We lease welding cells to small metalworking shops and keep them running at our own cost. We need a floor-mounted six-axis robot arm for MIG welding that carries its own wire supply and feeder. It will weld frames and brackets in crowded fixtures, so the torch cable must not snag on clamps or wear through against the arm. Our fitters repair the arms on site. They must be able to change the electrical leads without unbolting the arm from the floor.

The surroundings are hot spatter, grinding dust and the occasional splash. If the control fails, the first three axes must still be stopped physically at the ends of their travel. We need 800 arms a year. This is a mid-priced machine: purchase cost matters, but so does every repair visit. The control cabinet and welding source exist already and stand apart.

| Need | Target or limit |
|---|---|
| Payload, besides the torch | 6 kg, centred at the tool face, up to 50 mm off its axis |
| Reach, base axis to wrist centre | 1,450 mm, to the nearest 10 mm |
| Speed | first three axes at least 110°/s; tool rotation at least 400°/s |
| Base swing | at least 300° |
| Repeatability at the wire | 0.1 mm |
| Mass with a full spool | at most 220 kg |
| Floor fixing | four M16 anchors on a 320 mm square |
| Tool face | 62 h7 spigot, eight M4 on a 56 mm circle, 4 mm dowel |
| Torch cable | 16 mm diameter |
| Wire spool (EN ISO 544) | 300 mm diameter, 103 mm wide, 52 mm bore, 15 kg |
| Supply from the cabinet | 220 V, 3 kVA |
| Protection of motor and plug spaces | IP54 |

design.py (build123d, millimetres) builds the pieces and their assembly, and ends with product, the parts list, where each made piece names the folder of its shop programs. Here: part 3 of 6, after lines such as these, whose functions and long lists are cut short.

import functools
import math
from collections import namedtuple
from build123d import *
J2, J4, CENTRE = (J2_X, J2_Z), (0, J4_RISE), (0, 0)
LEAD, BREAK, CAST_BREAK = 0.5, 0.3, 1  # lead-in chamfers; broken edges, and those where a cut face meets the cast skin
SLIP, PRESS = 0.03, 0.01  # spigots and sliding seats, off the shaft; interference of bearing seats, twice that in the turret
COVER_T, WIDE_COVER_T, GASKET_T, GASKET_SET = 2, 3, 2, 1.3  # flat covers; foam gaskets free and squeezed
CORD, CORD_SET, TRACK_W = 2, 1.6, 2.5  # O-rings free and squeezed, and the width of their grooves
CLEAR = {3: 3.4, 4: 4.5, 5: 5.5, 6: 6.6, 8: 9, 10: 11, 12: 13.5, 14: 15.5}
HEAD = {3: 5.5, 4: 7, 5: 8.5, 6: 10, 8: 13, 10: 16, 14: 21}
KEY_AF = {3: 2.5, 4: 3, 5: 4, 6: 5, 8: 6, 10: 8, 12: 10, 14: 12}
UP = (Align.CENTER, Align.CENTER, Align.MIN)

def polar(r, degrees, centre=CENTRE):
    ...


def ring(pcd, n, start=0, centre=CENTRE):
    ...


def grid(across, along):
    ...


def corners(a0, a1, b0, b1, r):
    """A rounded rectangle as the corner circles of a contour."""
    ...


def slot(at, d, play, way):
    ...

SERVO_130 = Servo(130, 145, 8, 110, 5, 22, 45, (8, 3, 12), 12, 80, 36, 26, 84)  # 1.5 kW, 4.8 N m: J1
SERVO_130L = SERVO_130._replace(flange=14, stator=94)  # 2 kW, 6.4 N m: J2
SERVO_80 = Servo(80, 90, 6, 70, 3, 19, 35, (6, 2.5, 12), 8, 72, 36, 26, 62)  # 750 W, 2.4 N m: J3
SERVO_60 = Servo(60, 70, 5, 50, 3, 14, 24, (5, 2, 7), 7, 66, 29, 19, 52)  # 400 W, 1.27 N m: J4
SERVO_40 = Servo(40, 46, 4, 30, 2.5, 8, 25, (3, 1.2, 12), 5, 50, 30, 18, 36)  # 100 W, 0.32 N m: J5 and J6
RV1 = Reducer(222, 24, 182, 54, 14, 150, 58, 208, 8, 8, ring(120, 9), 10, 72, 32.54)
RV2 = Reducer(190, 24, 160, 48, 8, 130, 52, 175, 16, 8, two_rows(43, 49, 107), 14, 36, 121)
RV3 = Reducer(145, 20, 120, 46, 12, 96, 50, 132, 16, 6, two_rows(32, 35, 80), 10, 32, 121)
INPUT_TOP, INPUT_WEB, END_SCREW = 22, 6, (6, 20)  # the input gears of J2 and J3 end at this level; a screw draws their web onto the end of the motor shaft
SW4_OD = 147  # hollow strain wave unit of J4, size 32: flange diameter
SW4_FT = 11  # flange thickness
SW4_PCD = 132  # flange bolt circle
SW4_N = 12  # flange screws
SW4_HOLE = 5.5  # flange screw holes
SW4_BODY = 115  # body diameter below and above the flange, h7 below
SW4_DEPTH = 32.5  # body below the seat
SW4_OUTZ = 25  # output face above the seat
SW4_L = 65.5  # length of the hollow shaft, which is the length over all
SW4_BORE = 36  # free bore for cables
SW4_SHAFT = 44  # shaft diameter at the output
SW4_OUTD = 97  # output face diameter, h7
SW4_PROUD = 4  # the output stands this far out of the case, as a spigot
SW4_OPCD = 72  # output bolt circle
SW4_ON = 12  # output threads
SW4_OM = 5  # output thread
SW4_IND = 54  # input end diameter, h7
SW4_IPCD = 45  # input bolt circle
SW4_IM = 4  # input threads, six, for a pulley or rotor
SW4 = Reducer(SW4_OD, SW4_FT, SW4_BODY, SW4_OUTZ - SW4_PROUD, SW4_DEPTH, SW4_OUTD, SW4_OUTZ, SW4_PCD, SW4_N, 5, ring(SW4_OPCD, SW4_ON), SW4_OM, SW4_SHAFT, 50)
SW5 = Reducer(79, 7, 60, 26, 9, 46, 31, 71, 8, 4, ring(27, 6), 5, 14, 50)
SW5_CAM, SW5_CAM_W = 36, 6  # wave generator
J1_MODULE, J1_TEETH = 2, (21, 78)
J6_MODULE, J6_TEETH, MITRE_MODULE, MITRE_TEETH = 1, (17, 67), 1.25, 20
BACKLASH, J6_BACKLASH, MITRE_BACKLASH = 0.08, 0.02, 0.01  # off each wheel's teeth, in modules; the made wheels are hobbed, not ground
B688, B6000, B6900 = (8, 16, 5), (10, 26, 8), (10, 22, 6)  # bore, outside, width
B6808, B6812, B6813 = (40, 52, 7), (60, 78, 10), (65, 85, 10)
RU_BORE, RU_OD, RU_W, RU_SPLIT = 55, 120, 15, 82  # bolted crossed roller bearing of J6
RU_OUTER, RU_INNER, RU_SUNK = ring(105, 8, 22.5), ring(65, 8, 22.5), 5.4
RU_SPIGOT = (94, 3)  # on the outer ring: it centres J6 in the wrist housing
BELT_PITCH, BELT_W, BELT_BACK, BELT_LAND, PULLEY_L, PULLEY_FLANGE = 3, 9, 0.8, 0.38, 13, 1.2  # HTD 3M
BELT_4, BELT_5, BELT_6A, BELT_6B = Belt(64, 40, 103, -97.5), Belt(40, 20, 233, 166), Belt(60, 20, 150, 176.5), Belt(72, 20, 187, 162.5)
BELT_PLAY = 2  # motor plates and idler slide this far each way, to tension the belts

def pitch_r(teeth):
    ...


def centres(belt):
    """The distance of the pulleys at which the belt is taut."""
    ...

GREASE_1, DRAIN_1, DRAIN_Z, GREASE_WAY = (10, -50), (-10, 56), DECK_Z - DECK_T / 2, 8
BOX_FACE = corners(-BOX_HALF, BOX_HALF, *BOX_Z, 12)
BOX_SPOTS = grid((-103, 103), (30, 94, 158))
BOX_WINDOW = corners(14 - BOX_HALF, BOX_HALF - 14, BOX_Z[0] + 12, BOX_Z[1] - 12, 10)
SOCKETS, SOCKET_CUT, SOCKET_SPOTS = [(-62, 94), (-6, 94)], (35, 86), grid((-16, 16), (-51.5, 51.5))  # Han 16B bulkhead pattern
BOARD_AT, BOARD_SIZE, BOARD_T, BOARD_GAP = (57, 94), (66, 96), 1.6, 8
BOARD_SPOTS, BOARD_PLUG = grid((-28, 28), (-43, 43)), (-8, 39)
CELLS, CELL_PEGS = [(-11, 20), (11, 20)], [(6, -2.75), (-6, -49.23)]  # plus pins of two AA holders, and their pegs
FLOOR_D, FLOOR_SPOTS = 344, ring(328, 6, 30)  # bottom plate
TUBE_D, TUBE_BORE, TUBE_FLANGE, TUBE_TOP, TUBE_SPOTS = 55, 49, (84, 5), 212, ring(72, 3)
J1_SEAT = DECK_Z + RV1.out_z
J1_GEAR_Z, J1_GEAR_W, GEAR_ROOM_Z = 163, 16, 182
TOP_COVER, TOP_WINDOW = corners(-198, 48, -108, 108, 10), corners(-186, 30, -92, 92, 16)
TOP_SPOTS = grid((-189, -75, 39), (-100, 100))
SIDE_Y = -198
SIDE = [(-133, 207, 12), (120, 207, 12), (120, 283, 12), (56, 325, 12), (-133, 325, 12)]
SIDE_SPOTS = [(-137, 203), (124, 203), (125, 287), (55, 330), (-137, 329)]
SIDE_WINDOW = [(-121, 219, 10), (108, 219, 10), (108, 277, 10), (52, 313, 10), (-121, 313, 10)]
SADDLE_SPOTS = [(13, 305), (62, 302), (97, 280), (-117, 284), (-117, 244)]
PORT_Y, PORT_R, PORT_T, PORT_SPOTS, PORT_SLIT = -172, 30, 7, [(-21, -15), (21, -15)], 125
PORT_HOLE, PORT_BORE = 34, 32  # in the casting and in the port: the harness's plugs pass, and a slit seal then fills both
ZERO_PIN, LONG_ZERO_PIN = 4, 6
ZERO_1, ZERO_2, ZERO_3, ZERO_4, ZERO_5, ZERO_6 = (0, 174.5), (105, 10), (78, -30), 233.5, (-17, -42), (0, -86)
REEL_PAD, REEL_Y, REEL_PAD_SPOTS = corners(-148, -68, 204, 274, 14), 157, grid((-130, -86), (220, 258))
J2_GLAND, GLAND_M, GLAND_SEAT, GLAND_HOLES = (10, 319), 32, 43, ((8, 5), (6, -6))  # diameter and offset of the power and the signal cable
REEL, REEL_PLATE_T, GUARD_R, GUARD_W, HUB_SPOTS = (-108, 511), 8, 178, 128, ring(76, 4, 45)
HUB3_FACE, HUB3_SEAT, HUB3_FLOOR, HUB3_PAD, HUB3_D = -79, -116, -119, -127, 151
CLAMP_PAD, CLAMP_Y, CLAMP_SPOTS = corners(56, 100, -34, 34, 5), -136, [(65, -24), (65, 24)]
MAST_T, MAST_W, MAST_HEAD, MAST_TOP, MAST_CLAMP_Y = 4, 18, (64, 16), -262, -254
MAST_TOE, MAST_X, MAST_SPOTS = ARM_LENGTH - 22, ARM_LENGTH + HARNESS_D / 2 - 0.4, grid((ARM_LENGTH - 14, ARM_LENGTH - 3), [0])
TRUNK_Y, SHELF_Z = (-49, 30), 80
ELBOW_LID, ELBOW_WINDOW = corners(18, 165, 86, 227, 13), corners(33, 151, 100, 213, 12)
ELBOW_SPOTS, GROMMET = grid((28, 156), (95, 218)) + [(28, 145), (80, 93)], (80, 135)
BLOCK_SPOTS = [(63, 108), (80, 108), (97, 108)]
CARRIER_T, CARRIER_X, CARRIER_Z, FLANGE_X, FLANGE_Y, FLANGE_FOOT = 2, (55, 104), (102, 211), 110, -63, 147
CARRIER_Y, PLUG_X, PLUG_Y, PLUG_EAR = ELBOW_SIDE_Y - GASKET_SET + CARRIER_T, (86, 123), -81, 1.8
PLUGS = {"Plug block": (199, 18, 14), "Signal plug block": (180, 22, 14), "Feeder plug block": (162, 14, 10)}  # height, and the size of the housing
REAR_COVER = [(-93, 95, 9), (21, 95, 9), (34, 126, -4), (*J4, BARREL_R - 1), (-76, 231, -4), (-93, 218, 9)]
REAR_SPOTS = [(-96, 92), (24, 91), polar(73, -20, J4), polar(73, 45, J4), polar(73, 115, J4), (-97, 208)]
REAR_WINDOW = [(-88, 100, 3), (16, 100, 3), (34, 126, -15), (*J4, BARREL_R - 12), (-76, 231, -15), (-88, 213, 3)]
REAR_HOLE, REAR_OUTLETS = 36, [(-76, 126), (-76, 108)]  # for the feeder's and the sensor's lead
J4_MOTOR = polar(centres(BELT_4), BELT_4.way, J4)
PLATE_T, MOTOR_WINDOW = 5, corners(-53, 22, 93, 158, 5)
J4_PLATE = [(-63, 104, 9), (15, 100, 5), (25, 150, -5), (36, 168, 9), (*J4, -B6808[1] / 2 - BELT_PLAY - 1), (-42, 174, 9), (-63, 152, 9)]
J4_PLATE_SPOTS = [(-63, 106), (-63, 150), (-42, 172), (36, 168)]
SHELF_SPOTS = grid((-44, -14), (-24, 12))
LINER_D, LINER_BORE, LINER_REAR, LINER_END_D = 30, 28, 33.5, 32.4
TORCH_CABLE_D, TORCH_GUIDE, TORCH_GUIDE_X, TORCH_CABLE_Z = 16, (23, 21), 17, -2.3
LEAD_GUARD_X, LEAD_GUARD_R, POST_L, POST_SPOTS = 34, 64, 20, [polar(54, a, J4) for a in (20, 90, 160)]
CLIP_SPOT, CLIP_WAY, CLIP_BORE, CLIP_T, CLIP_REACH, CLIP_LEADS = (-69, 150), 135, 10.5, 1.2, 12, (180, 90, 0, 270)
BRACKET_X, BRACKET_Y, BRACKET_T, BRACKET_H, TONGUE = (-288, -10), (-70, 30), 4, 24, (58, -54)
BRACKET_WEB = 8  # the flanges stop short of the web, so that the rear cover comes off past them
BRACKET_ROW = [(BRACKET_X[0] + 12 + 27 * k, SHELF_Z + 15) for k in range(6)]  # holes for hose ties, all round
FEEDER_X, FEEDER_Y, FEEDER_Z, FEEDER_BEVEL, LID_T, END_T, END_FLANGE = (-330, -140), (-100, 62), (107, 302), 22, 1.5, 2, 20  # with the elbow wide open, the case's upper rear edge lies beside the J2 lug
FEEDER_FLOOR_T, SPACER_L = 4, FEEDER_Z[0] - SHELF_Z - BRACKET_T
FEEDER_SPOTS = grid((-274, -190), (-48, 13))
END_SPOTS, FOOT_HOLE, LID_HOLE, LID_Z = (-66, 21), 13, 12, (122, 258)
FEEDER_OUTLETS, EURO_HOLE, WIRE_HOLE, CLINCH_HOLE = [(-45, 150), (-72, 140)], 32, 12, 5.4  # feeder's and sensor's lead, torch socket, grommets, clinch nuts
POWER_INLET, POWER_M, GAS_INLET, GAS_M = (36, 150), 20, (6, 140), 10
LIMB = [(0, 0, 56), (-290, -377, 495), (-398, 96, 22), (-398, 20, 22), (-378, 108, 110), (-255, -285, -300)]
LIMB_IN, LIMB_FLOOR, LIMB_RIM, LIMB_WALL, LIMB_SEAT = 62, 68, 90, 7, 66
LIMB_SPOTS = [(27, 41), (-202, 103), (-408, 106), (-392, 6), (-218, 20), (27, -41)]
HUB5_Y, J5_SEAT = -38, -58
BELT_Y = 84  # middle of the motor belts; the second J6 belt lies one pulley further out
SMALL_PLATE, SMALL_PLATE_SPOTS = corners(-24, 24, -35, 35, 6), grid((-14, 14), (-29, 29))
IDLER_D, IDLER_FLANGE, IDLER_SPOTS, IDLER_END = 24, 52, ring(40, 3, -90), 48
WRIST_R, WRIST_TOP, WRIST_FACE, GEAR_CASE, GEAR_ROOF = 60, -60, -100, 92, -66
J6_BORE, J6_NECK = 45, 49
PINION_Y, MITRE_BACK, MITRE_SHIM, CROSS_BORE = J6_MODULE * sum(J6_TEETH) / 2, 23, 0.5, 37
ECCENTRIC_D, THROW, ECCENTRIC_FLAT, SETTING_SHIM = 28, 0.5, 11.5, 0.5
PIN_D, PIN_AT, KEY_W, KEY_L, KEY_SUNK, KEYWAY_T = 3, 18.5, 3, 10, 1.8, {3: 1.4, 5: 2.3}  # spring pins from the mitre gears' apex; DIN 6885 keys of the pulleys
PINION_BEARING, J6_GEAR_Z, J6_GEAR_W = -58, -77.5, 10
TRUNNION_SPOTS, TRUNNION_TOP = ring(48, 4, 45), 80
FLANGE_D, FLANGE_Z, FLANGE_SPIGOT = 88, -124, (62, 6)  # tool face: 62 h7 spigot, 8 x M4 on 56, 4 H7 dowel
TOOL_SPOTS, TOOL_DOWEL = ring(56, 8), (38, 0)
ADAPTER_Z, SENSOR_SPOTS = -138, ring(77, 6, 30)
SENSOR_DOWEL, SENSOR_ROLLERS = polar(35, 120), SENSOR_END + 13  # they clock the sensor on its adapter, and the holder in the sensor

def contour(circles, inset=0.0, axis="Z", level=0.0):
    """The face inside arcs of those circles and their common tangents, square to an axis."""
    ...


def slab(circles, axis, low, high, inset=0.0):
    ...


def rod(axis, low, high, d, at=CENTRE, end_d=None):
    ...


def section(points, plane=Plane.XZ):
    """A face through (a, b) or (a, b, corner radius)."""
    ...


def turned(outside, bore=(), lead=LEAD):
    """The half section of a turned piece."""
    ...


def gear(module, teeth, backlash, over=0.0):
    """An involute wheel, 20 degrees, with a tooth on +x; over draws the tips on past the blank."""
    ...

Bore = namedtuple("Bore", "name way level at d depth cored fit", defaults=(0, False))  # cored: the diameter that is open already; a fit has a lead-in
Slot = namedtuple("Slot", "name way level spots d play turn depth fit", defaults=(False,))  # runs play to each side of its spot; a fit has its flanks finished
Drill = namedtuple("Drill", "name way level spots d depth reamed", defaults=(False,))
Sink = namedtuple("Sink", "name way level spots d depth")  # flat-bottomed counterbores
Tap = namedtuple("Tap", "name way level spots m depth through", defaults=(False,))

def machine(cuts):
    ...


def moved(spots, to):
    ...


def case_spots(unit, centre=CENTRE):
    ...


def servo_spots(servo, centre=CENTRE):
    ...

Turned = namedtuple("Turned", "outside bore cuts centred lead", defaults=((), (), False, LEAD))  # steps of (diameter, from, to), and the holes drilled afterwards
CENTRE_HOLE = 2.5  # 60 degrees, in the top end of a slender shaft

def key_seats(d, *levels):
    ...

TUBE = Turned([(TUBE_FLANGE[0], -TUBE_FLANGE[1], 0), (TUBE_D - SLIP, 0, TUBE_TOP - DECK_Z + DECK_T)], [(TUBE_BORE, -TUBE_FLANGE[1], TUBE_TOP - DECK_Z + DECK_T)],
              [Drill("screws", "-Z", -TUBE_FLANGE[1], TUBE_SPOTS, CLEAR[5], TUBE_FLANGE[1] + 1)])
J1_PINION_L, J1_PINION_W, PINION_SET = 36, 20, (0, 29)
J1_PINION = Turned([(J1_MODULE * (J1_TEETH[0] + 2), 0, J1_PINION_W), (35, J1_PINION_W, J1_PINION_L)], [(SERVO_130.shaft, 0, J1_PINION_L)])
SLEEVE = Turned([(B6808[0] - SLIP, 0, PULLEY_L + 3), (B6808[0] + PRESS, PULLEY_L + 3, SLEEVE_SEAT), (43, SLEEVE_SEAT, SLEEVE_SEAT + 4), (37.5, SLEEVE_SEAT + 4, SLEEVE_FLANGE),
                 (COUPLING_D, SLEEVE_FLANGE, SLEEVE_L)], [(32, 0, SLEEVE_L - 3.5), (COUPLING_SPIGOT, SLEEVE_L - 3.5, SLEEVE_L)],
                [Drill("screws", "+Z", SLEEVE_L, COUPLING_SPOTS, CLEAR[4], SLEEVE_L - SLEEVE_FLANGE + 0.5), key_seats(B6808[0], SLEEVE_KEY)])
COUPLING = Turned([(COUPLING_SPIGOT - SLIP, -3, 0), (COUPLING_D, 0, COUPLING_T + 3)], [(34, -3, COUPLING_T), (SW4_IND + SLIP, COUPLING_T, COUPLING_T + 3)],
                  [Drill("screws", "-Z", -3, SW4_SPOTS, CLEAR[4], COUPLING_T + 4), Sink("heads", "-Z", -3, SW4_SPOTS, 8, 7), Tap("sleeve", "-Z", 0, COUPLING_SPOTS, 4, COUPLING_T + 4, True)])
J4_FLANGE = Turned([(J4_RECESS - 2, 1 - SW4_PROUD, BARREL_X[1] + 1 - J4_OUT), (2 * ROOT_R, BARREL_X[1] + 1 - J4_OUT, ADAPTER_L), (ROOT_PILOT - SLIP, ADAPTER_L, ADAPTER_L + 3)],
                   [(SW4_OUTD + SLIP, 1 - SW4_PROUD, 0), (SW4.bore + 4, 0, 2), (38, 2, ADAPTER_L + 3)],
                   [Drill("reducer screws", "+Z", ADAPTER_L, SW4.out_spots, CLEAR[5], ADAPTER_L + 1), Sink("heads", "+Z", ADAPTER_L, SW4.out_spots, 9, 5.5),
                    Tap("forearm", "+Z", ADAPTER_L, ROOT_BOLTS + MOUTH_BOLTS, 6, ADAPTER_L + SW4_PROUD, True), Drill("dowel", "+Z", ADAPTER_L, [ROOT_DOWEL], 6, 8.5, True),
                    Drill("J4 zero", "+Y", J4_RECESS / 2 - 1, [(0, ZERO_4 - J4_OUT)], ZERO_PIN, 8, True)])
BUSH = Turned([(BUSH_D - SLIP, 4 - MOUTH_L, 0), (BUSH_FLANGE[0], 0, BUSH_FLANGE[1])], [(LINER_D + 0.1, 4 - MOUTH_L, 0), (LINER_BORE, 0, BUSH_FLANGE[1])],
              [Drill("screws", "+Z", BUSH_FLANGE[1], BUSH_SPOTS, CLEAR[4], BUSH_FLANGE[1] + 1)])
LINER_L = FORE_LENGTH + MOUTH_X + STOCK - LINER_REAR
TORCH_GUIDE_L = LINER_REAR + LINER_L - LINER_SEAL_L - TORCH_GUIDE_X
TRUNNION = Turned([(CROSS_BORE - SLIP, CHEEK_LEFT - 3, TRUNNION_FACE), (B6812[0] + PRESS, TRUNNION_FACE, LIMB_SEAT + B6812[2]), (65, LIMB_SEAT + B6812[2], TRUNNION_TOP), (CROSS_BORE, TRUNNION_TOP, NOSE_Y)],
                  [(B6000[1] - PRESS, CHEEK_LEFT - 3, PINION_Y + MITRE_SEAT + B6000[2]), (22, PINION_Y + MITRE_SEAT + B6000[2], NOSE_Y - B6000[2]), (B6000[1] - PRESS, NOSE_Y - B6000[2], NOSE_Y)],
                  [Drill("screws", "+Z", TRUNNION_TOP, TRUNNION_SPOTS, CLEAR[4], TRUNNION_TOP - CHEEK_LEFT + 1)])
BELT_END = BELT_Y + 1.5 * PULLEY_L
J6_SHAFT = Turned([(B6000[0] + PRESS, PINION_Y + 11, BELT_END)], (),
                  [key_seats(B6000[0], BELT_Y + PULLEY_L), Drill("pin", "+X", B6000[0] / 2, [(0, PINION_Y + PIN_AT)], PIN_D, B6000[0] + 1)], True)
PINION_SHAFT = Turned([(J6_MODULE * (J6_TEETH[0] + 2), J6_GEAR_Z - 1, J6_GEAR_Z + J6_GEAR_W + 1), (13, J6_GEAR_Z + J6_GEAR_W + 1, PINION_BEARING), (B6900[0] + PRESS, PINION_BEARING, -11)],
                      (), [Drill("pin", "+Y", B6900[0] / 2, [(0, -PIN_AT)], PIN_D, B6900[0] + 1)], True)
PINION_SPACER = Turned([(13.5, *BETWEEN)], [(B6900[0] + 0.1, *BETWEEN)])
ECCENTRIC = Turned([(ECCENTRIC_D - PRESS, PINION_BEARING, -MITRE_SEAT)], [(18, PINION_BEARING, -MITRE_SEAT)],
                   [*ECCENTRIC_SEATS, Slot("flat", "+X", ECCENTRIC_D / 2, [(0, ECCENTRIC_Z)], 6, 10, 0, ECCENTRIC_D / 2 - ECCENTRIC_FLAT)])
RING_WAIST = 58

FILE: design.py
RING_GEAR = Turned([(RU_BORE + PRESS, WRIST_FACE - 6, WRIST_FACE), (76, WRIST_FACE, WRIST_FACE + 6), (RING_WAIST, WRIST_FACE + 6, J6_GEAR_Z), (J6_MODULE * (J6_TEETH[1] + 2), J6_GEAR_Z, J6_GEAR_Z + J6_GEAR_W),
                    (J6_NECK, J6_GEAR_Z + J6_GEAR_W, GEAR_ROOF + 3.5)], [(J6_BORE, WRIST_FACE - 6, GEAR_ROOF + 3.5)],
                   [Tap("flange screws", "-Z", WRIST_FACE, RU_INNER, 5, 6.5, True), Drill("J6 zero", "+Y", RING_WAIST / 2, [ZERO_6], ZERO_PIN, 3, True)])
RU_FACE, FLANGE_END = WRIST_FACE - RU_W, FLANGE_Z - FLANGE_SPIGOT[1]

TOOL_FLANGE = Turned([(FLANGE_SPIGOT[0] - SLIP, FLANGE_END, FLANGE_Z), (FLANGE_D, FLANGE_Z, RU_FACE - 1), (RU_SPLIT - 2, RU_FACE - 1, RU_FACE), (RU_BORE - SLIP, RU_FACE, RU_FACE + 6)], [(J6_BORE, FLANGE_END, RU_FACE + 6)],
                     [Sink("heads", "-Z", FLANGE_END, RU_INNER, 9, FLANGE_SPIGOT[1] + 5), Drill("screws", "-Z", FLANGE_Z + 5, RU_INNER, CLEAR[5], 4.5),
                      Tap("tool", "-Z", FLANGE_END, TOOL_SPOTS, 4, 10), Drill("dowel", "-Z", FLANGE_Z, [TOOL_DOWEL], 4, 5, True)])
ADAPTER_RIM = FLANGE_Z - 0.2  # the adapter seats on the spigot's end, under its screws
DOWEL_SLOT = (4.02, 0.5)  # width and radial play: the spigot centres the adapter, and the dowel only clocks it
SENSOR_ADAPTER = Turned([(FLANGE_D, ADAPTER_Z, ADAPTER_RIM)], [(J6_BORE, ADAPTER_Z, FLANGE_END), (FLANGE_SPIGOT[0], FLANGE_END, ADAPTER_RIM)],
                        [Drill("screws", "-Z", ADAPTER_Z, TOOL_SPOTS, CLEAR[4], 9), Sink("heads", "-Z", ADAPTER_Z, TOOL_SPOTS, 8, 4.5), Tap("sensor", "-Z", ADAPTER_Z, SENSOR_SPOTS, 4, 15, True),
                         Slot("dowel", "+Z", ADAPTER_RIM, [TOOL_DOWEL], *DOWEL_SLOT, 0, 6, True), Drill("sensor's dowel", "-Z", ADAPTER_Z, [SENSOR_DOWEL], 4, 6, True)])
IDLER_TOP = BELT_Y - PULLEY_L / 2 - 1
IDLER_SEAT = Turned([(IDLER_D - SLIP, IDLER_END, LIMB_SEAT), (IDLER_FLANGE, LIMB_SEAT, LIMB_SEAT + PLATE_T), (IDLER_D, LIMB_SEAT + PLATE_T, IDLER_TOP)],
                    [(B688[1] - PRESS, IDLER_END, IDLER_END + B688[2]), (14, IDLER_END + B688[2], IDLER_TOP - B688[2]), (B688[1] - PRESS, IDLER_TOP - B688[2], IDLER_TOP)],
                    [Slot("screws", "+Z", LIMB_SEAT + PLATE_T, IDLER_SPOTS, 5, BELT_PLAY, 0, PLATE_T + 0.3)])
IDLER_SHAFT = Turned([(10.5, IDLER_END - 3, IDLER_END), (B688[0] + 0.007, IDLER_END, BELT_END)], (), [key_seats(B688[0], BELT_Y, BELT_Y + PULLEY_L)], True)  # k5


def spacer(bearing, nose, gap):
    """Lies between the inner rings of two bearings, so that the anvil backs both while their shaft is pressed in, and the balls take no load.
    Its belly keeps it near the axis until then; gap: the step of the housing's bore between the bearings."""
    d, low, high = gap
    return Turned([(nose, low, low + 1), (d - 1, low + 1, high - 1), (nose, high - 1, high)], [(bearing[0] + 0.1, low, high)], lead=BREAK)


INPUT_SPACER, IDLER_SPACER = spacer(B6000, 13.5, TRUNNION.bore[1]), spacer(B688, 10.5, IDLER_SEAT.bore[1])


def turned_piece(piece):
    with BuildPart() as part:
        revolve(turned(piece.outside, piece.bore, piece.lead), Axis.Z)
        machine(piece.cuts)
        if piece.centred:
            with Locations((0, 0, piece.outside[-1][2] - CENTRE_HOLE)):
                Cone(0, CENTRE_HOLE * math.tan(math.radians(30)), CENTRE_HOLE, align=UP, mode=Mode.SUBTRACT)
    return part.part


def geared_piece(piece, module, teeth, backlash, low, high):
    with BuildPart() as part:
        add(turned_piece(piece))
        gaps = Face(Wire.make_circle(module * (teeth / 2 + 2)), [gear(module, teeth, backlash, 0.2).outer_wire()])
        extrude(Pos(0, 0, low) * gaps, high - low, dir=(0, 0, 1), mode=Mode.SUBTRACT)
    return part.part


def make_cable_tube():
    return turned_piece(TUBE)


def make_j1_pinion():
    width, height, _ = SERVO_130.key
    with BuildPart() as pinion:
        add(geared_piece(J1_PINION, J1_MODULE, J1_TEETH[0], BACKLASH, 0, J1_PINION_W))
        Box(SERVO_130.shaft / 2 + height + 0.3, width, J1_PINION_L, align=(Align.MIN, Align.CENTER, Align.MIN), mode=Mode.SUBTRACT)  # keyway to DIN 6885
        add(rod("Y", 0, 20, 5, PINION_SET), mode=Mode.SUBTRACT)
    return pinion.part


def make_j4_sleeve():
    return turned_piece(SLEEVE)


def make_j4_coupling():
    return turned_piece(COUPLING)


def make_j4_flange():
    return turned_piece(J4_FLANGE)


def make_liner_bush():
    return turned_piece(BUSH)


def make_j4_liner():
    with BuildPart() as liner:
        Cylinder(LINER_D / 2, LINER_L, align=UP)
        Hole(LINER_BORE / 2)
    return liner.part


def make_torch_guide():
    with BuildPart() as guide:
        Cylinder(TORCH_GUIDE[0] / 2, TORCH_GUIDE_L, align=UP)
        Hole(TORCH_GUIDE[1] / 2)
    return guide.part


def make_trunnion():
    return turned_piece(TRUNNION)


def make_j6_input_shaft():
    return turned_piece(J6_SHAFT)


def make_j6_pinion_shaft():
    return geared_piece(PINION_SHAFT, J6_MODULE, J6_TEETH[0], J6_BACKLASH, *PINION_SHAFT.outside[0][1:])


def make_eccentric_bush():
    return turned_piece(ECCENTRIC)


def make_pinion_spacer():
    return turned_piece(PINION_SPACER)


def make_input_spacer():
    return turned_piece(INPUT_SPACER)


def make_idler_spacer():
    return turned_piece(IDLER_SPACER)


def make_j6_ring_gear():
    return geared_piece(RING_GEAR, J6_MODULE, J6_TEETH[1], J6_BACKLASH, J6_GEAR_Z, J6_GEAR_Z + J6_GEAR_W)


def make_tool_flange():
    return turned_piece(TOOL_FLANGE)


def make_sensor_adapter():
    return turned_piece(SENSOR_ADAPTER)


def make_idler_seat():
    return turned_piece(IDLER_SEAT)


def make_idler_shaft():
    return turned_piece(IDLER_SHAFT)


PORT = [(-PORT_R + 3, SIDE_Y - PORT_Y + 3, 3), (PORT_R - 3, SIDE_Y - PORT_Y + 3, 3), (0, 8, PORT_R)]
PORT_HOLES = [Bore("harness", "+Z", PORT_T, CENTRE, PORT_BORE, PORT_T + 0.5), Drill("screws", "+Z", PORT_T, PORT_SPOTS, CLEAR[4], PORT_T + 1), Sink("heads", "+Z", PORT_T, PORT_SPOTS, 8, 4.5),
              Slot("slit", "+Z", PORT_T, [polar(26, PORT_SLIT)], 2.5, 14, PORT_SLIT, PORT_T + 0.2)]


def make_cable_port():
    with BuildPart() as port:
        extrude(contour(PORT), PORT_T, dir=(0, 0, 1))
        machine(PORT_HOLES)
    return port.part


# ================================================================ sheet pieces: flat ones lie on z = 0
Plate = namedtuple("Plate", "outline t holes windows taps", defaults=((), (), ()))  # holes: (diameter, spots); taps: (thread, spots)


def disc(d, at=CENTRE):
    return [(*at, d / 2)]


def outline_face(circles):
    return contour(circles) if len(circles) > 1 else Pos(*circles[0][:2]) * Face(Wire.make_circle(circles[0][2]))


def inset(circles, by):
    return [(a, b, r - by) for a, b, r in circles]


def flat_piece(plate):
    with BuildPart() as part:
        extrude(outline_face(plate.outline), plate.t, dir=(0, 0, 1))
        for window in plate.windows:
            extrude(outline_face(window), plate.t, dir=(0, 0, 1), mode=Mode.SUBTRACT)
        for d, spots in (*plate.holes, *plate.taps):
            with Locations(*spots):
                Cylinder(d / 2, plate.t, align=UP, mode=Mode.SUBTRACT)
    return part.part


CONNECTOR_PLATE = Plate(BOX_FACE, 4, [(CLEAR[4], BOX_SPOTS)], [corners(y - SOCKET_CUT[0] / 2, y + SOCKET_CUT[0] / 2, z - SOCKET_CUT[1] / 2, z + SOCKET_CUT[1] / 2, 2) for y, z in SOCKETS],
                        [(4, [p for at in SOCKETS for p in moved(SOCKET_SPOTS, at)]), (3, moved(BOARD_SPOTS, BOARD_AT))])
CONNECTOR_GASKET = Plate(inset(BOX_FACE, 0.5), GASKET_T, [(CLEAR[4], BOX_SPOTS)], [BOX_WINDOW])
BOTTOM_PLATE = Plate(disc(FLOOR_D - 1), COVER_T, [(CLEAR[5], FLOOR_SPOTS)])
TOP_PLATE = Plate(TOP_COVER, WIDE_COVER_T, [(CLEAR[4], TOP_SPOTS)])
TOP_GASKET = Plate(inset(TOP_COVER, 0.5), GASKET_T, [(CLEAR[4], TOP_SPOTS)], [TOP_WINDOW])
SIDE_PLATE = Plate(SIDE, WIDE_COVER_T, [(CLEAR[4], SIDE_SPOTS + SADDLE_SPOTS)])
SIDE_GASKET = Plate(inset(SIDE, 0.5), GASKET_T, [(CLEAR[4], SIDE_SPOTS)], [SIDE_WINDOW])
ELBOW_PLATE = Plate(ELBOW_LID, COVER_T, [(CLEAR[4], ELBOW_SPOTS + BLOCK_SPOTS), (GLAND_M + 0.5, [GROMMET])])
ELBOW_GASKET = Plate(inset(ELBOW_LID, 0.5), GASKET_T, [(CLEAR[4], ELBOW_SPOTS)], [ELBOW_WINDOW])
REAR_PLATE = Plate(REAR_COVER, COVER_T, [(CLEAR[4], REAR_SPOTS), (REAR_HOLE, [J4]), (WIRE_HOLE, REAR_OUTLETS)])
REAR_GASKET = Plate(inset(REAR_COVER, -1.3), GASKET_T, [(4.2, REAR_SPOTS)], [REAR_WINDOW])
LIMB_GASKET = Plate(LIMB, GASKET_T, [(CLEAR[4], LIMB_SPOTS)], [inset(LIMB, 13)])
J4_MOTOR_PLATE = Plate(J4_PLATE, PLATE_T, [(SERVO_60.spigot + 0.3, [J4_MOTOR])], [slot(at, CLEAR[5], BELT_PLAY, BELT_4.way) for at in J4_PLATE_SPOTS], [(SERVO_60.m, servo_spots(SERVO_60, J4_MOTOR))])
WRIST_MOTOR_PLATE = Plate(SMALL_PLATE, PLATE_T, [(SERVO_40.spigot + 0.3, [CENTRE])], [slot(at, CLEAR[4], BELT_PLAY, 0) for at in SMALL_PLATE_SPOTS], [(SERVO_40.m, servo_spots(SERVO_40))])
TRUNNION_SHIM = Plate(disc(B6812[0] - 1), SETTING_SHIM, [(CROSS_BORE + 0.5, [CENTRE]), (CLEAR[4], TRUNNION_SPOTS)])
LEAD_GUARD = Plate([(*J4, LEAD_GUARD_R), (*CLIP_SPOT, 8)], COVER_T, [(LINER_END_D + 0.6, [J4]), (CLEAR[4], POST_SPOTS), (CLINCH_HOLE, [CLIP_SPOT])])
REEL_BRACKET = Plate([(*REEL_PAD[0][:2], 12), (*REEL_PAD[1][:2], 12), (*REEL, 52)], REEL_PLATE_T, [(CLEAR[8], REEL_PAD_SPOTS)], (), [(6, moved(HUB_SPOTS, REEL))])
END_FOOT = [(x, y) for x in (FEEDER_X[0] + FOOT_HOLE, FEEDER_X[1] - FOOT_HOLE) for y in END_SPOTS]
FEEDER_FLOOR = Plate(corners(*FEEDER_X, FEEDER_Y[0] + LID_T + 0.5, FEEDER_Y[1] - LID_T - 0.5, 3), FEEDER_FLOOR_T, [(CLEAR[6], FEEDER_SPOTS)], (), [(4, END_FOOT)])


def make_connector_plate():
    return flat_piece(CONNECTOR_PLATE)


def make_connector_gasket():
    return flat_piece(CONNECTOR_GASKET)


def make_bottom_plate():
    return flat_piece(BOTTOM_PLATE)


def make_turret_top_cover():
    return flat_piece(TOP_PLATE)


def make_turret_top_gasket():
    return flat_piece(TOP_GASKET)


def make_turret_side_cover():
    return flat_piece(SIDE_PLATE)


def make_turret_side_gasket():
    return flat_piece(SIDE_GASKET)


def make_elbow_side_cover():
    return flat_piece(ELBOW_PLATE)


def make_elbow_side_gasket():
    return flat_piece(ELBOW_GASKET)


def plug_windows():
    return [corners(PLUG_Y - w / 2 - PLUG_EAR - 0.1, PLUG_Y + w / 2 + PLUG_EAR + 0.1, z - h / 2 - 0.15, z + h / 2 + 0.15, 0.5) for z, w, h in PLUGS.values()]


CARRIER_HOLES = [(GLAND_M + 0.5, [GROMMET]), (CLINCH_HOLE, BLOCK_SPOTS)]


MAST_HOLES = Drill("foot", "+Y", HUB3_FLOOR, MAST_SPOTS, CLEAR[5], MAST_T + 3)
MAST_TAPS = Tap("harness clamp", "-X", MAST_X, [(MAST_CLAMP_Y, across) for _, across in CLAMP_SPOTS], 5, MAST_T + 1, True)


def make_harness_bracket():
    """An angle of strip, whose cross head takes the harness clamp."""
    t, (width, height) = MAST_T, MAST_HEAD
    angle = [(MAST_TOE, HUB3_FLOOR), (MAST_X + t, HUB3_FLOOR, 2 * t), (MAST_X + t, MAST_TOP), (MAST_X, MAST_TOP), (MAST_X, HUB3_FLOOR - t, t), (MAST_TOE, HUB3_FLOOR - t)]
    with BuildPart() as bracket:
        extrude(section(angle, Plane.XY), MAST_W / 2, both=True)
        add(slab(corners(MAST_TOP, MAST_TOP + height, -width / 2, width / 2, t), "X", MAST_X, MAST_X + t))
        machine([MAST_HOLES, MAST_TAPS])
    return bracket.part


def make_plug_carrier():
    """Lies on the inside of the elbow's cover, under the gland; its upper half runs on into a flange."""
    (x0, x1), (low, top), t = CARRIER_X, CARRIER_Z, CARRIER_T
    angle = [(x0, CARRIER_Y - t), (FLANGE_X + t, CARRIER_Y - t, 2 * t), (FLANGE_X + t, FLANGE_Y), (FLANGE_X, FLANGE_Y), (FLANGE_X, CARRIER_Y, t), (x0, CARRIER_Y)]
    with BuildPart() as carrier:
        extrude(section(angle, Plane.XY.offset(FLANGE_FOOT)), top - FLANGE_FOOT, dir=(0, 0, 1))
        with Locations((x0, CARRIER_Y - t, low)):
            Box(x1 - x0, t, FLANGE_FOOT - low, align=Align.MIN)
        add([rod("Y", CARRIER_Y - t, CARRIER_Y, d, at) for d, spots in CARRIER_HOLES for at in spots], mode=Mode.SUBTRACT)
        add([slab(window, "X", FLANGE_X, FLANGE_X + t) for window in plug_windows()], mode=Mode.SUBTRACT)
    return carrier.part


def make_elbow_rear_cover():
    return flat_piece(REAR_PLATE)


def make_elbow_rear_gasket():
    return flat_piece(REAR_GASKET)


def make_belt_cover_gasket():
    return flat_piece(LIMB_GASKET)


def make_j4_motor_plate():
    return flat_piece(J4_MOTOR_PLATE)


def make_wrist_motor_plate():
    return flat_piece(WRIST_MOTOR_PLATE)


def make_trunnion_shim():
    return flat_piece(TRUNNION_SHIM)


def make_lead_guard():
    return flat_piece(LEAD_GUARD)


def make_reel_bracket():
    with BuildPart() as bracket:
        add(flat_piece(REEL_BRACKET))
        chamfer([edge for face in bracket.faces().filter_by(Plane.XY) for edge in face.outer_wire().edges()], BREAK)
    return bracket.part


def make_feeder_floor():
    return flat_piece(FEEDER_FLOOR)


BRACKET_HOLES = [Drill("bolts", "+Z", SHELF_Z + BRACKET_T, SHELF_SPOTS + FEEDER_SPOTS, CLEAR[6], BRACKET_T + 3),
                 *(Drill("hose ties", way, y, BRACKET_ROW, 6, BRACKET_T + 1) for way, y in zip(("-Y", "+Y"), BRACKET_Y))]


def make_feeder_bracket():
    """A channel, open upward, whose web runs on as a tongue under the elbow's box."""
    (y0, y1), t, top = BRACKET_Y, BRACKET_T, SHELF_Z + BRACKET_H
    with BuildPart() as bracket:
        extrude(section([(y0, top), (y0, SHELF_Z, 2 * t), (y1, SHELF_Z, 2 * t), (y1, top), (y1 - t, top), (y1 - t, SHELF_Z + t, t), (y0 + t, SHELF_Z + t, t), (y0 + t, top)], Plane.YZ.offset(BRACKET_X[0])),
                BRACKET_X[1] - BRACKET_X[0], dir=(1, 0, 0))
        chamfer(bracket.edges().group_by(Axis.Z)[-1], BREAK)
        with Locations((BRACKET_X[1], y0 + 2 * t, SHELF_Z)):
            Box(BRACKET_WEB - BRACKET_X[1], y1 - y0 - 4 * t, t, align=Align.MIN)
            Box(TONGUE[0] - BRACKET_X[1], TONGUE[1] - y0 - 2 * t, t, align=Align.MIN)
        machine(BRACKET_HOLES)
    return bracket.part


LID_SIDE = FEEDER_Z[1] - FEEDER_BEVEL
END_Y, END_Z, END_TOP = (FEEDER_Y[0] + LID_T, FEEDER_Y[1] - LID_T), FEEDER_Z[0] + FEEDER_FLOOR_T, FEEDER_Z[1] - LID_T - 0.5
END_SIDE, END_FOOT_Y, END_NOTCH = (END_Z + 6, LID_SIDE - 4), (END_Y[0] + 8, END_Y[1] - 8), (0, 281)


def end_outline(front):
    """Of an end wall's flat face, above its foot."""
    (y0, y1), bevel = END_Y, FEEDER_BEVEL - 1
    crest = [(y1 - 2 * END_T, END_NOTCH[1]), END_NOTCH, (END_NOTCH[0], END_TOP)] if front else [(y1 - 2 * END_T, END_TOP - bevel + 2 * END_T), (y1 - bevel, END_TOP)]
    return [(y0 + 2 * END_T, END_Z + 2 * END_T), (y1 - 2 * END_T, END_Z + 2 * END_T), *crest, (y0 + bevel, END_TOP), (y0 + 2 * END_T, END_TOP - bevel + 2 * END_T)]


def end_holes(front):
    return [(EURO_HOLE, [J4]), (CLEAR[4], ring(50, 4, 45, J4))] if front else [(WIRE_HOLE, [J4, *FEEDER_OUTLETS]), (POWER_M + 0.5, [POWER_INLET]), (GAS_M + 0.5, [GAS_INLET])]


def feeder_end(front):
    """An end wall with a foot and two side flanges, all bent toward the inside of the case."""
    x, way, t = FEEDER_X[front], -1 if front else 1, END_T
    angle = lambda at, to: [(x, at + to * 2 * t), (x, at, 2 * t - 0.001), (x + way * END_FLANGE, at), (x + way * END_FLANGE, at + to * t), (x + way * t, at + to * t, t - 0.001), (x + way * t, at + to * 2 * t)]
    with BuildPart() as end:
        extrude(section(end_outline(front), Plane.YZ.offset(x)), t, dir=(way, 0, 0))
        extrude(section(angle(END_Z, 1), Plane.XZ.offset(-END_FOOT_Y[0])), END_FOOT_Y[1] - END_FOOT_Y[0], dir=(0, 1, 0))
        for y, to in zip(END_Y, (1, -1)):
            extrude(section(angle(y, to), Plane.XY.offset(END_SIDE[0])), END_SIDE[1] - END_SIDE[0], dir=(0, 0, 1))
            add([rod("Y", y - t - 1, y + t + 1, CLINCH_HOLE, (x + way * LID_HOLE, z)) for z in LID_Z], mode=Mode.SUBTRACT)
        add([rod("Z", END_Z, END_Z + t, CLEAR[4], (x + way * FOOT_HOLE, y)) for y in END_SPOTS], mode=Mode.SUBTRACT)
        add([rod("X", x - t, x + t, d, at) for d, spots in end_holes(front) for at in spots], mode=Mode.SUBTRACT)
    return end.part


def make_feeder_front():
    return feeder_end(True)


def make_feeder_rear():
    return feeder_end(False)


LID_SPOTS = grid((FEEDER_X[0] + LID_HOLE, FEEDER_X[1] - LID_HOLE), LID_Z)
LATCH_SPOTS = [(FEEDER_X[1] - 30, -40), (FEEDER_X[1] - 30, -8)]


def make_feeder_lid():
    (y0, y1), (low, top), t = FEEDER_Y, FEEDER_Z, LID_T
    knee = t * math.tan(math.radians(22.5))
    arch = lambda by, drop, r: [(y0 + by, low), (y0 + by, LID_SIDE - drop, r), (y0 + FEEDER_BEVEL + drop, top - by, r), (y1 - FEEDER_BEVEL - drop, top - by, r), (y1 - by, LID_SIDE - drop, r), (y1 - by, low)]
    with BuildPart() as lid:
        extrude(section(arch(0, 0, 2 * t) + arch(t, knee, t)[::-1], Plane.YZ.offset(FEEDER_X[0])), FEEDER_X[1] - FEEDER_X[0], dir=(1, 0, 0))
        add([rod("Y", y0 - 1, y1 + 1, CLEAR[4], at) for at in LID_SPOTS], mode=Mode.SUBTRACT)
        add([rod("Z", top - t, top, CLEAR[4], at) for at in LATCH_SPOTS], mode=Mode.SUBTRACT)
    return lid.part


BOARD = Plate(corners(-BOARD_SIZE[0] / 2, BOARD_SIZE[0] / 2, -BOARD_SIZE[1] / 2, BOARD_SIZE[1] / 2, 2), BOARD_T, [(3.2, BOARD_SPOTS), (2.64, [p for at in CELLS for p in moved(CELL_PEGS, at)])])


def make_battery_board():
    return flat_piece(BOARD)


# ================================================================ bought pieces
def rings(outside, bore=()):
    """A plain body of revolution from steps of (diameter, from, to)."""
    with BuildPart() as part:
        revolve(turned(outside, bore, 0.3), Axis.Z)
    return part.part


def pierced(body, *holes):
    """That body less holes of (diameter, from, to, spots) along z."""
    with BuildPart() as part:
        add(body)
        add([rod("Z", low, high, d, at) for d, low, high, spots in holes for at in spots], mode=Mode.SUBTRACT)
    return part.part

@functools.cache
def screw(standard, m, length):
    with BuildPart() as part:
        if standard == "ISO4026":
            add(rod("Z", -length, 0, m))
        else:
            high, r = (m, HEAD[m] / 2) if standard == "ISO4762" else (0.55 * m, 0.95 * m)
            crown = [(r, 0.9 * high), (r - 0.1 * high, high)] if standard == "ISO4762" else [(r, 0.15 * high), (0.8 * r, 0.65 * high), (0.42 * r, high)]
            revolve(section([(0, -length), (0.38 * m, -length), (m / 2, 0.12 * m - length), (m / 2, 0), (r, 0), *crown, (0, high)]), Axis.Z)
        top = part.part.bounding_box().max.Z
        with BuildSketch(Plane.XY.offset(top)):
            RegularPolygon({"ISO4762": KEY_AF[m], "ISO7380": 0.62 * m, "ISO4026": m / 2}[standard] / 2, 6, major_radius=False)
        extrude(amount=-0.4 * m, mode=Mode.SUBTRACT)
    return part.part


def servo_levels(s):
    return -s.stator, -s.stator - s.brake, -s.stator - s.brake - s.cap


def servo_shell(s, low, high):
    """A length of the motor's square frame, its corners notched for the screws."""
    notch = round(s.pcd / math.sqrt(8) - HEAD[s.m] / 2 - 1, 1)
    with BuildPart() as shell:
        with BuildSketch(Plane.XY.offset(low)):
            Rectangle(s.frame, s.frame)
            with PolarLocations(0, 4):
                add(contour(corners(notch, s.frame, notch, s.frame, HEAD[s.m] / 2)), mode=Mode.SUBTRACT)
        extrude(amount=high - low)
    return shell.part


def servo_stator(s):
    """Flange on z = 0, spigot and shaft toward +z, the power socket toward -x."""
    back = servo_levels(s)[0]
    with BuildPart() as stator:
        add(servo_shell(s, back, -s.flange))
        with Locations((0, 0, -s.flange)):
            Box(s.frame, s.frame, s.flange, align=UP)
            Cylinder(s.spigot / 2 - SLIP / 2, s.flange + s.spigot_h, align=UP)
        add(rod("Z", back - 1, 0, 2 * s.frame) - rod("Z", back - 1, 0, s.pcd + HEAD[s.m] + 5), mode=Mode.SUBTRACT)
        with Locations((-s.frame / 2, 0, back + 0.2 * s.frame)):
            Box(0.2 * s.frame, 0.25 * s.frame, 0.25 * s.frame)
        if s.frame >= SERVO_80.frame:
            with PolarLocations(s.frame / 2, 3, -90, 270), Locations(*[(0, k * s.frame / 16, back) for k in range(-2, 3)]):  # cooling grooves
                Box(4, s.frame / 40, -back - s.flange - 3, align=UP, mode=Mode.SUBTRACT)
        add([rod("Z", back, -s.flange, 0.55 * s.frame + 1), rod("Z", back, s.spigot_h, s.shaft + 3.1)], mode=Mode.SUBTRACT)
        add([rod("Z", -s.flange, 0, CLEAR[s.m], at) for at in servo_spots(s)], mode=Mode.SUBTRACT)
    return stator.part


def servo_brake(s):
    front, back, _ = servo_levels(s)
    return pierced(servo_shell(s, back, front), (s.shaft + 3.1, back, front, [CENTRE]), (0.6 * s.frame + 1, back, back + 6, [CENTRE]))


def servo_encoder(s):
    _, front, back = servo_levels(s)
    with BuildPart() as cap:
        add(rod("Z", back, front, s.cap_d))
        fillet(cap.edges().sort_by(Axis.Z)[0], 2)
        with Locations((-s.cap_d / 2, 0, (front + back) / 2)):  # signal socket
            Box(0.25 * s.frame, 0.2 * s.frame, 0.2 * s.frame)
        add(rod("Z", back + 4, front, s.cap_d - 0.3 * s.frame), mode=Mode.SUBTRACT)
    return cap.part


def servo_rotor(s):
    """Shaft with magnets, brake disc and code disc."""
    stator, brake, _ = servo_levels(s)
    with BuildPart() as rotor:
        add(rings([(0.3 * s.frame, brake - 8, brake - 6), (s.shaft, brake - 6, brake + 1), (0.6 * s.frame, brake + 1, brake + 5.8), (s.shaft + 3, brake + 5.8, stator + 0.2),
                   (0.55 * s.frame, stator + 0.2, -s.flange - 0.2), (s.shaft + 3, -s.flange - 0.2, s.shaft_l - J1_PINION_L + 0.5 if s is SERVO_130 else s.spigot_h),
                   (s.shaft - 0.01, s.shaft_l - J1_PINION_L + 0.5 if s is SERVO_130 else s.spigot_h, s.shaft_l)]))
        width, height, start = s.key
        with Locations((0, 0, start)):
            Box(s.shaft / 2 + height, width - 0.02, s.shaft_l - 3 - start, align=(Align.MIN, Align.CENTER, Align.MIN))
        if s in (SERVO_130L, SERVO_80):
            add(rod("Z", s.shaft_l - END_SCREW[1], s.shaft_l, END_SCREW[0]), mode=Mode.SUBTRACT)
    return rotor.part


def reducer_case(r):
    """Seat on z = 0, spigot below, output toward +z."""
    inside = [(r.bore + 0.1, -r.rear, 2 - r.rear), (r.out_d + 0.1, 2 - r.rear, 4), (r.out_d + 8.1, 4, r.front - 6), (r.out_d + 0.1, r.front - 6, r.front)]
    outside = [(r.body - SLIP, -r.rear, 0), (r.od, 0, r.flange), (r.body - SLIP, r.flange, r.front)]
    if r in (RV1, RV2, RV3):  # open at the back, to the gear room; groove of the O-ring
        inside[0] = (r.out_d - 16, *inside[0][1:])
        outside[:1] = [(r.body - SLIP, -r.rear, -6.3), (r.body - 3.2, -6.3, -3.7), (r.body - SLIP, -3.7, 0)]
    return pierced(rings(outside, inside), (CLEAR[r.m], 0, r.flange, case_spots(r)))


def reducer_ring(r):
    with BuildPart() as seal:
        with Locations((0, 0, -5)):
            Torus(r.body / 2 - 0.8, 1)
    return seal.part


def o_ring(bore, cord=CORD):
    with BuildPart() as seal:
        Torus((bore + cord) / 2, cord / 2)
    return seal.part


def reducer_output(r, grease=()):
    low = 2.1 - r.rear
    bore = [(r.bore + 0.1, low, r.out_z)] if r is RV1 else [(r.bore + 0.1, low, INPUT_TOP + (0.1 if r is SW5 else END_SCREW[0] + 1))]
    if r is SW5:
        bore.append((SW5_CAM + 0.1, low, low + SW5_CAM_W + 0.05))
    body = rings([(r.out_d - SLIP, low, 4.1), (r.out_d + 8, 4.1, r.front - 6.1), (r.out_d - SLIP, r.front - 6.1, r.out_z)])
    return pierced(body, *[(*step, [CENTRE]) for step in bore], (r.out_m, r.out_z - thread_depth(r), r.out_z, r.out_spots), (GREASE_WAY, low, r.out_z, grease))


def thread_depth(r):
    return (1.5 if r is SW4 else 2) * r.out_m


def input_gear(r, s, motor):
    """The sleeve that takes the keyed motor shaft; motor: the level of the motor's flange."""
    end, m = motor + s.shaft_l, END_SCREW[0]
    with BuildPart() as sleeve:
        add(rings([(r.bore, motor + 10, INPUT_TOP)]))
        add([rod("Z", motor, end, s.shaft), rod("Z", end, end + INPUT_WEB, CLEAR[m]), rod("Z", end + INPUT_WEB, INPUT_TOP + 1, HEAD[m] + 1)], mode=Mode.SUBTRACT)
        with Locations((0, 0, motor)):
            Box(s.shaft / 2 + s.key[1] + 0.3, s.key[0], s.shaft_l, align=(Align.MIN, Align.CENTER, Align.MIN), mode=Mode.SUBTRACT)
    return sleeve.part


def make_j1_centre_gear():
    low, high, shoulder = J1_SEAT - J1_GEAR_Z - J1_GEAR_W, J1_SEAT - J1_GEAR_Z, J1_SEAT - GEAR_ROOM_Z
    with BuildPart() as wheel:
        extrude(Pos(0, 0, low) * gear(J1_MODULE, J1_TEETH[1], BACKLASH), J1_GEAR_W, dir=(0, 0, 1))
        add([rod("Z", high, 44, RV1.bore), rod("Z", high, -RV1.rear - 0.2, RV1.bore + 16)])
        add(rings([(B6813[0] - SLIP, shoulder - B6813[2], shoulder), (B6813[0] + 5, shoulder, low)]))
        Hole(TUBE_D / 2 + 2)
    return wheel.part


def make_sw4_housing():
    up = (Align.CENTER, Align.CENTER, Align.MIN)
    with BuildPart() as case:
        with Locations((0, 0, -SW4_DEPTH)):
            Cylinder(SW4_BODY / 2, SW4_DEPTH + SW4_OUTZ - SW4_PROUD, align=up)
        chamfer(case.edges().filter_by(GeomType.CIRCLE), 0.8)
        Cylinder(SW4_OD / 2, SW4_FT, align=up)
        with Locations((0, 0, SW4_FT)):
            with PolarLocations(SW4_PCD / 2, SW4_N):
                Hole(SW4_HOLE / 2, SW4_FT)
        with BuildSketch(Plane.XY.offset(0.2 * SW4_DEPTH - SW4_DEPTH)):  # joint of the input cover
            Circle(SW4_BODY / 2 + 1)
            Circle(SW4_BODY / 2 - 0.4, mode=Mode.SUBTRACT)
        extrude(amount=0.5, mode=Mode.SUBTRACT)
        with Locations((0, 0, -SW4_DEPTH)):
            with PolarLocations(0.43 * SW4_BODY, 6, start_angle=30):  # sunk screws of the cover
                Cylinder(0.035 * SW4_BODY, 4, mode=Mode.SUBTRACT)
        with Locations((0, 0, 2)):  # the output turns in here, on its rollers
            Cylinder(SW4_OUTD / 2 + 0.45, SW4_OUTZ, align=up, mode=Mode.SUBTRACT)
        Hole(SW4_SHAFT / 2 + 0.45)
    return case.part


def make_sw4_output():
    with BuildPart() as disc:
        with Locations((0, 0, 2.3)):
            Cylinder(SW4_OUTD / 2, SW4_OUTZ - 2.3, align=(Align.CENTER, Align.CENTER, Align.MIN))
        chamfer(disc.edges().filter_by(GeomType.CIRCLE), 0.5)
        with Locations((0, 0, SW4_OUTZ)):
            with PolarLocations(SW4_OPCD / 2, SW4_ON):
                Hole(SW4_OM / 2, 1.5 * SW4_OM)
            Cylinder(SW4_SHAFT / 2 + 2.5, 2, mode=Mode.SUBTRACT)  # seat of the shaft's seal
        Hole(SW4_SHAFT / 2 + 0.45)
    return disc.part


def make_sw4_input_shaft():
    low, up = SW4_OUTZ + 1 - SW4_L, (Align.CENTER, Align.CENTER, Align.MIN)
    with BuildPart() as shaft:
        with Locations((0, 0, low)):
            Cylinder(SW4_SHAFT / 2, SW4_L, align=up)
            Cylinder(SW4_IND / 2, -SW4_DEPTH - 0.4 - low, align=up)
        with Locations((0, 0, low)):
            with PolarLocations(SW4_IPCD / 2, 6):
                Cylinder(SW4_IM / 2, 9, mode=Mode.SUBTRACT)
        Hole(SW4_BORE / 2)
        chamfer(shaft.faces().sort_by(Axis.Z)[-1].edges(), 0.5)
    return shaft.part


def make_j5_unit_input():
    shoulder = SW5.flange - J5_SEAT - BELT_Y + PULLEY_L / 2
    cam = 2.1 - SW5.rear
    with BuildPart() as shaft:
        add(rings([(10, shoulder - PULLEY_L, shoulder), (SW5.bore, shoulder, cam), (SW5_CAM, cam, cam + SW5_CAM_W), (SW5.bore, cam + SW5_CAM_W, 22)]))
        add(key_at(10, shoulder - PULLEY_L / 2) * make_key())
    return shaft.part


def bearing_ring(size, outer):
    bore, od, width = size
    split = bore + 0.32 * (od - bore)
    return rings([(od, 0, width)], [(split + 0.1, 0, width)]) if outer else rings([(split, 0, width)], [(bore, 0, width)])


def make_j6_outer_ring():
    return pierced(rings([(RU_OD, RU_FACE, WRIST_FACE), (RU_SPIGOT[0] - PRESS, WRIST_FACE, WRIST_FACE + RU_SPIGOT[1])],
                         [(RU_SPLIT + 0.1, RU_FACE, RU_FACE + 4), (RU_SPLIT + 6.1, RU_FACE + 4, WRIST_FACE - 4), (RU_SPLIT + 0.1, WRIST_FACE - 4, WRIST_FACE + RU_SPIGOT[1])]),
                   (CLEAR[5], RU_FACE, WRIST_FACE, RU_OUTER), (9.5, RU_FACE, RU_FACE + RU_SUNK, RU_OUTER))


def make_j6_inner_ring():
    return pierced(rings([(RU_SPLIT, RU_FACE, RU_FACE + 4.05), (RU_SPLIT + 6, RU_FACE + 4.05, WRIST_FACE - 4.05), (RU_SPLIT, WRIST_FACE - 4.05, WRIST_FACE)], [(RU_BORE, RU_FACE, WRIST_FACE)]),
                   (CLEAR[5], RU_FACE, WRIST_FACE, RU_INNER))


@functools.cache
def pulley(teeth, bore, flanges):
    """Without a hub, centred on z = 0, flanged on those sides; a groove and the set screw lie on +x."""
    r = pitch_r(teeth) - BELT_LAND
    groove = [(0, -1.08), (1.3, -0.55), (1.3, 0.55), (0, 1.08)]
    rim = Wire.make_polygon([polar(r - depth, 360 * k / teeth + math.degrees(across / (r - depth))) for k in range(teeth) for depth, across in groove])
    low, high = (side * (PULLEY_L / 2 - PULLEY_FLANGE * (side in flanges)) for side in (-1, 1))
    with BuildPart() as wheel:
        add([Solid.extrude(Pos(0, 0, low) * Face(rim), (0, 0, high - low)),
             *(rod("Z", *sorted((side * PULLEY_L / 2, side * (PULLEY_L / 2 - PULLEY_FLANGE))), 2 * r + 4) for side in flanges)], clean=False)
        add([rod("Z", -PULLEY_L, PULLEY_L, bore), rod("X", 0, r + 1, 3)], clean=False, mode=Mode.SUBTRACT)
    return wheel.part


def belt_point(belt, s, h):
    """The point that lies s along the loop, clockwise from the top of the driven pulley, and h outside the pitch line."""
    r1, r2, c = pitch_r(belt.driven), pitch_r(belt.driver), centres(belt)
    a = math.asin((r1 - r2) / c)
    run, wrap = c * math.cos(a), r2 * (math.pi - 2 * a)
    if s < run:
        return (r1 + h) * math.sin(a) + s * math.cos(a), (r1 + h) * math.cos(a) - s * math.sin(a)
    if s < run + wrap:
        return polar(r2 + h, math.degrees(math.pi / 2 - a - (s - run) / r2), (c, 0))
    if s < 2 * run + wrap:
        return c + (r2 + h) * math.sin(a) - (s - run - wrap) * math.cos(a), -(r2 + h) * math.cos(a) - (s - run - wrap) * math.sin(a)
    return polar(r1 + h, math.degrees(a - math.pi / 2 - (s - 2 * run - wrap) / r1))


def timing_belt(belt):
    tooth = [(-0.95, 0), (-0.45, 1.05), (0.45, 1.05), (0.95, 0)]
    inside = [belt_point(belt, (k + 0.5) * BELT_PITCH + u, -BELT_LAND - depth + 0.03) for k in range(belt.teeth) for u, depth in tooth]
    back = contour([(0, 0, pitch_r(belt.driven) + BELT_BACK), (centres(belt), 0, pitch_r(belt.driver) + BELT_BACK)])
    with BuildPart() as loop:
        extrude(Face(back.outer_wire(), [Wire.make_polygon(inside)]), BELT_W / 2, dir=(0, 0, 1), both=True)
    return loop.part


def meshed(belt, driver, near=0):
    """Where a pulley sits in its belt's frame: turned so that its grooves take the teeth, with its set screw near that angle."""
    centre, step = (centres(belt) * driver, 0), 360 / belt[driver]
    tooth = min((belt_point(belt, (k + 0.5) * BELT_PITCH, 0) for k in range(belt.teeth)), key=lambda p: -p[0] if driver else p[0])
    phase = math.degrees(math.atan2(tooth[1], tooth[0] - centre[0]))
    return Pos(*centre) * Rot(0, 0, phase + step * round((near - phase) / step))


MITRE_HUB = 20


def make_mitre_gear():
    """The cones' apex on the origin, the hub toward -z, a tooth and the cross pin on +x."""
    m, r, base = MITRE_MODULE, MITRE_MODULE * MITRE_TEETH / 2, math.asin(math.sqrt(0.5) * math.cos(math.radians(20)))
    involute = lambda cone: math.acos(math.cos(cone) / math.cos(base)) / math.sin(base) - math.acos(math.tan(base) / math.tan(cone))
    half = lambda at: math.degrees((math.pi / 2 - MITRE_BACKLASH) / MITRE_TEETH + involute(math.pi / 4) - involute(max(math.atan(at / r), base)))
    flank = [r + m * k for k in (-1.7, -1.1, -0.5, 0, 0.7, 1.5)]
    heel = [polar(at, 360 * k / MITRE_TEETH + side * half(at)) for k in range(MITRE_TEETH) for side in (-1, 1) for at in flank[::-side]]
    with BuildPart() as wheel:
        add(Solid.make_loft([Wire.make_polygon([(f * x, f * y, -f * r) for x, y in heel]) for f in (0.62, 1.12)], ruled=True))
        revolve(section([(m * a, m * z) for a, z in ((0, -7.9), (6.4, -7.9), (8.1, -6.2), (13.8, -6.2), (8.8, -11.2), (0, -11.2))]), Axis.Z, mode=Mode.INTERSECT)
        add(rod("Z", -MITRE_BACK, -11 * m, MITRE_HUB))
        Hole(B6000[0] / 2)
        add(rod("X", -MITRE_HUB, MITRE_HUB, PIN_D, (0, -PIN_AT)), mode=Mode.SUBTRACT)
    return wheel.part


def make_key():
    with BuildPart() as key:
        add(slab(slot(CENTRE, KEY_W, (KEY_L - KEY_W) / 2, 90), "X", 0, KEY_W))
    return key.part


def key_at(d, level):
    return Pos(d / 2 - KEY_SUNK, 0, level)


def make_spring_pin():
    with BuildPart() as pin:
        add(rings([(PIN_D + 0.04, -MITRE_HUB / 2, MITRE_HUB / 2)], [(1.8, -MITRE_HUB / 2, MITRE_HUB / 2)]))
        Box(PIN_D, 0.3, MITRE_HUB, align=(Align.MIN, Align.CENTER, Align.CENTER), mode=Mode.SUBTRACT)
    return pin.part
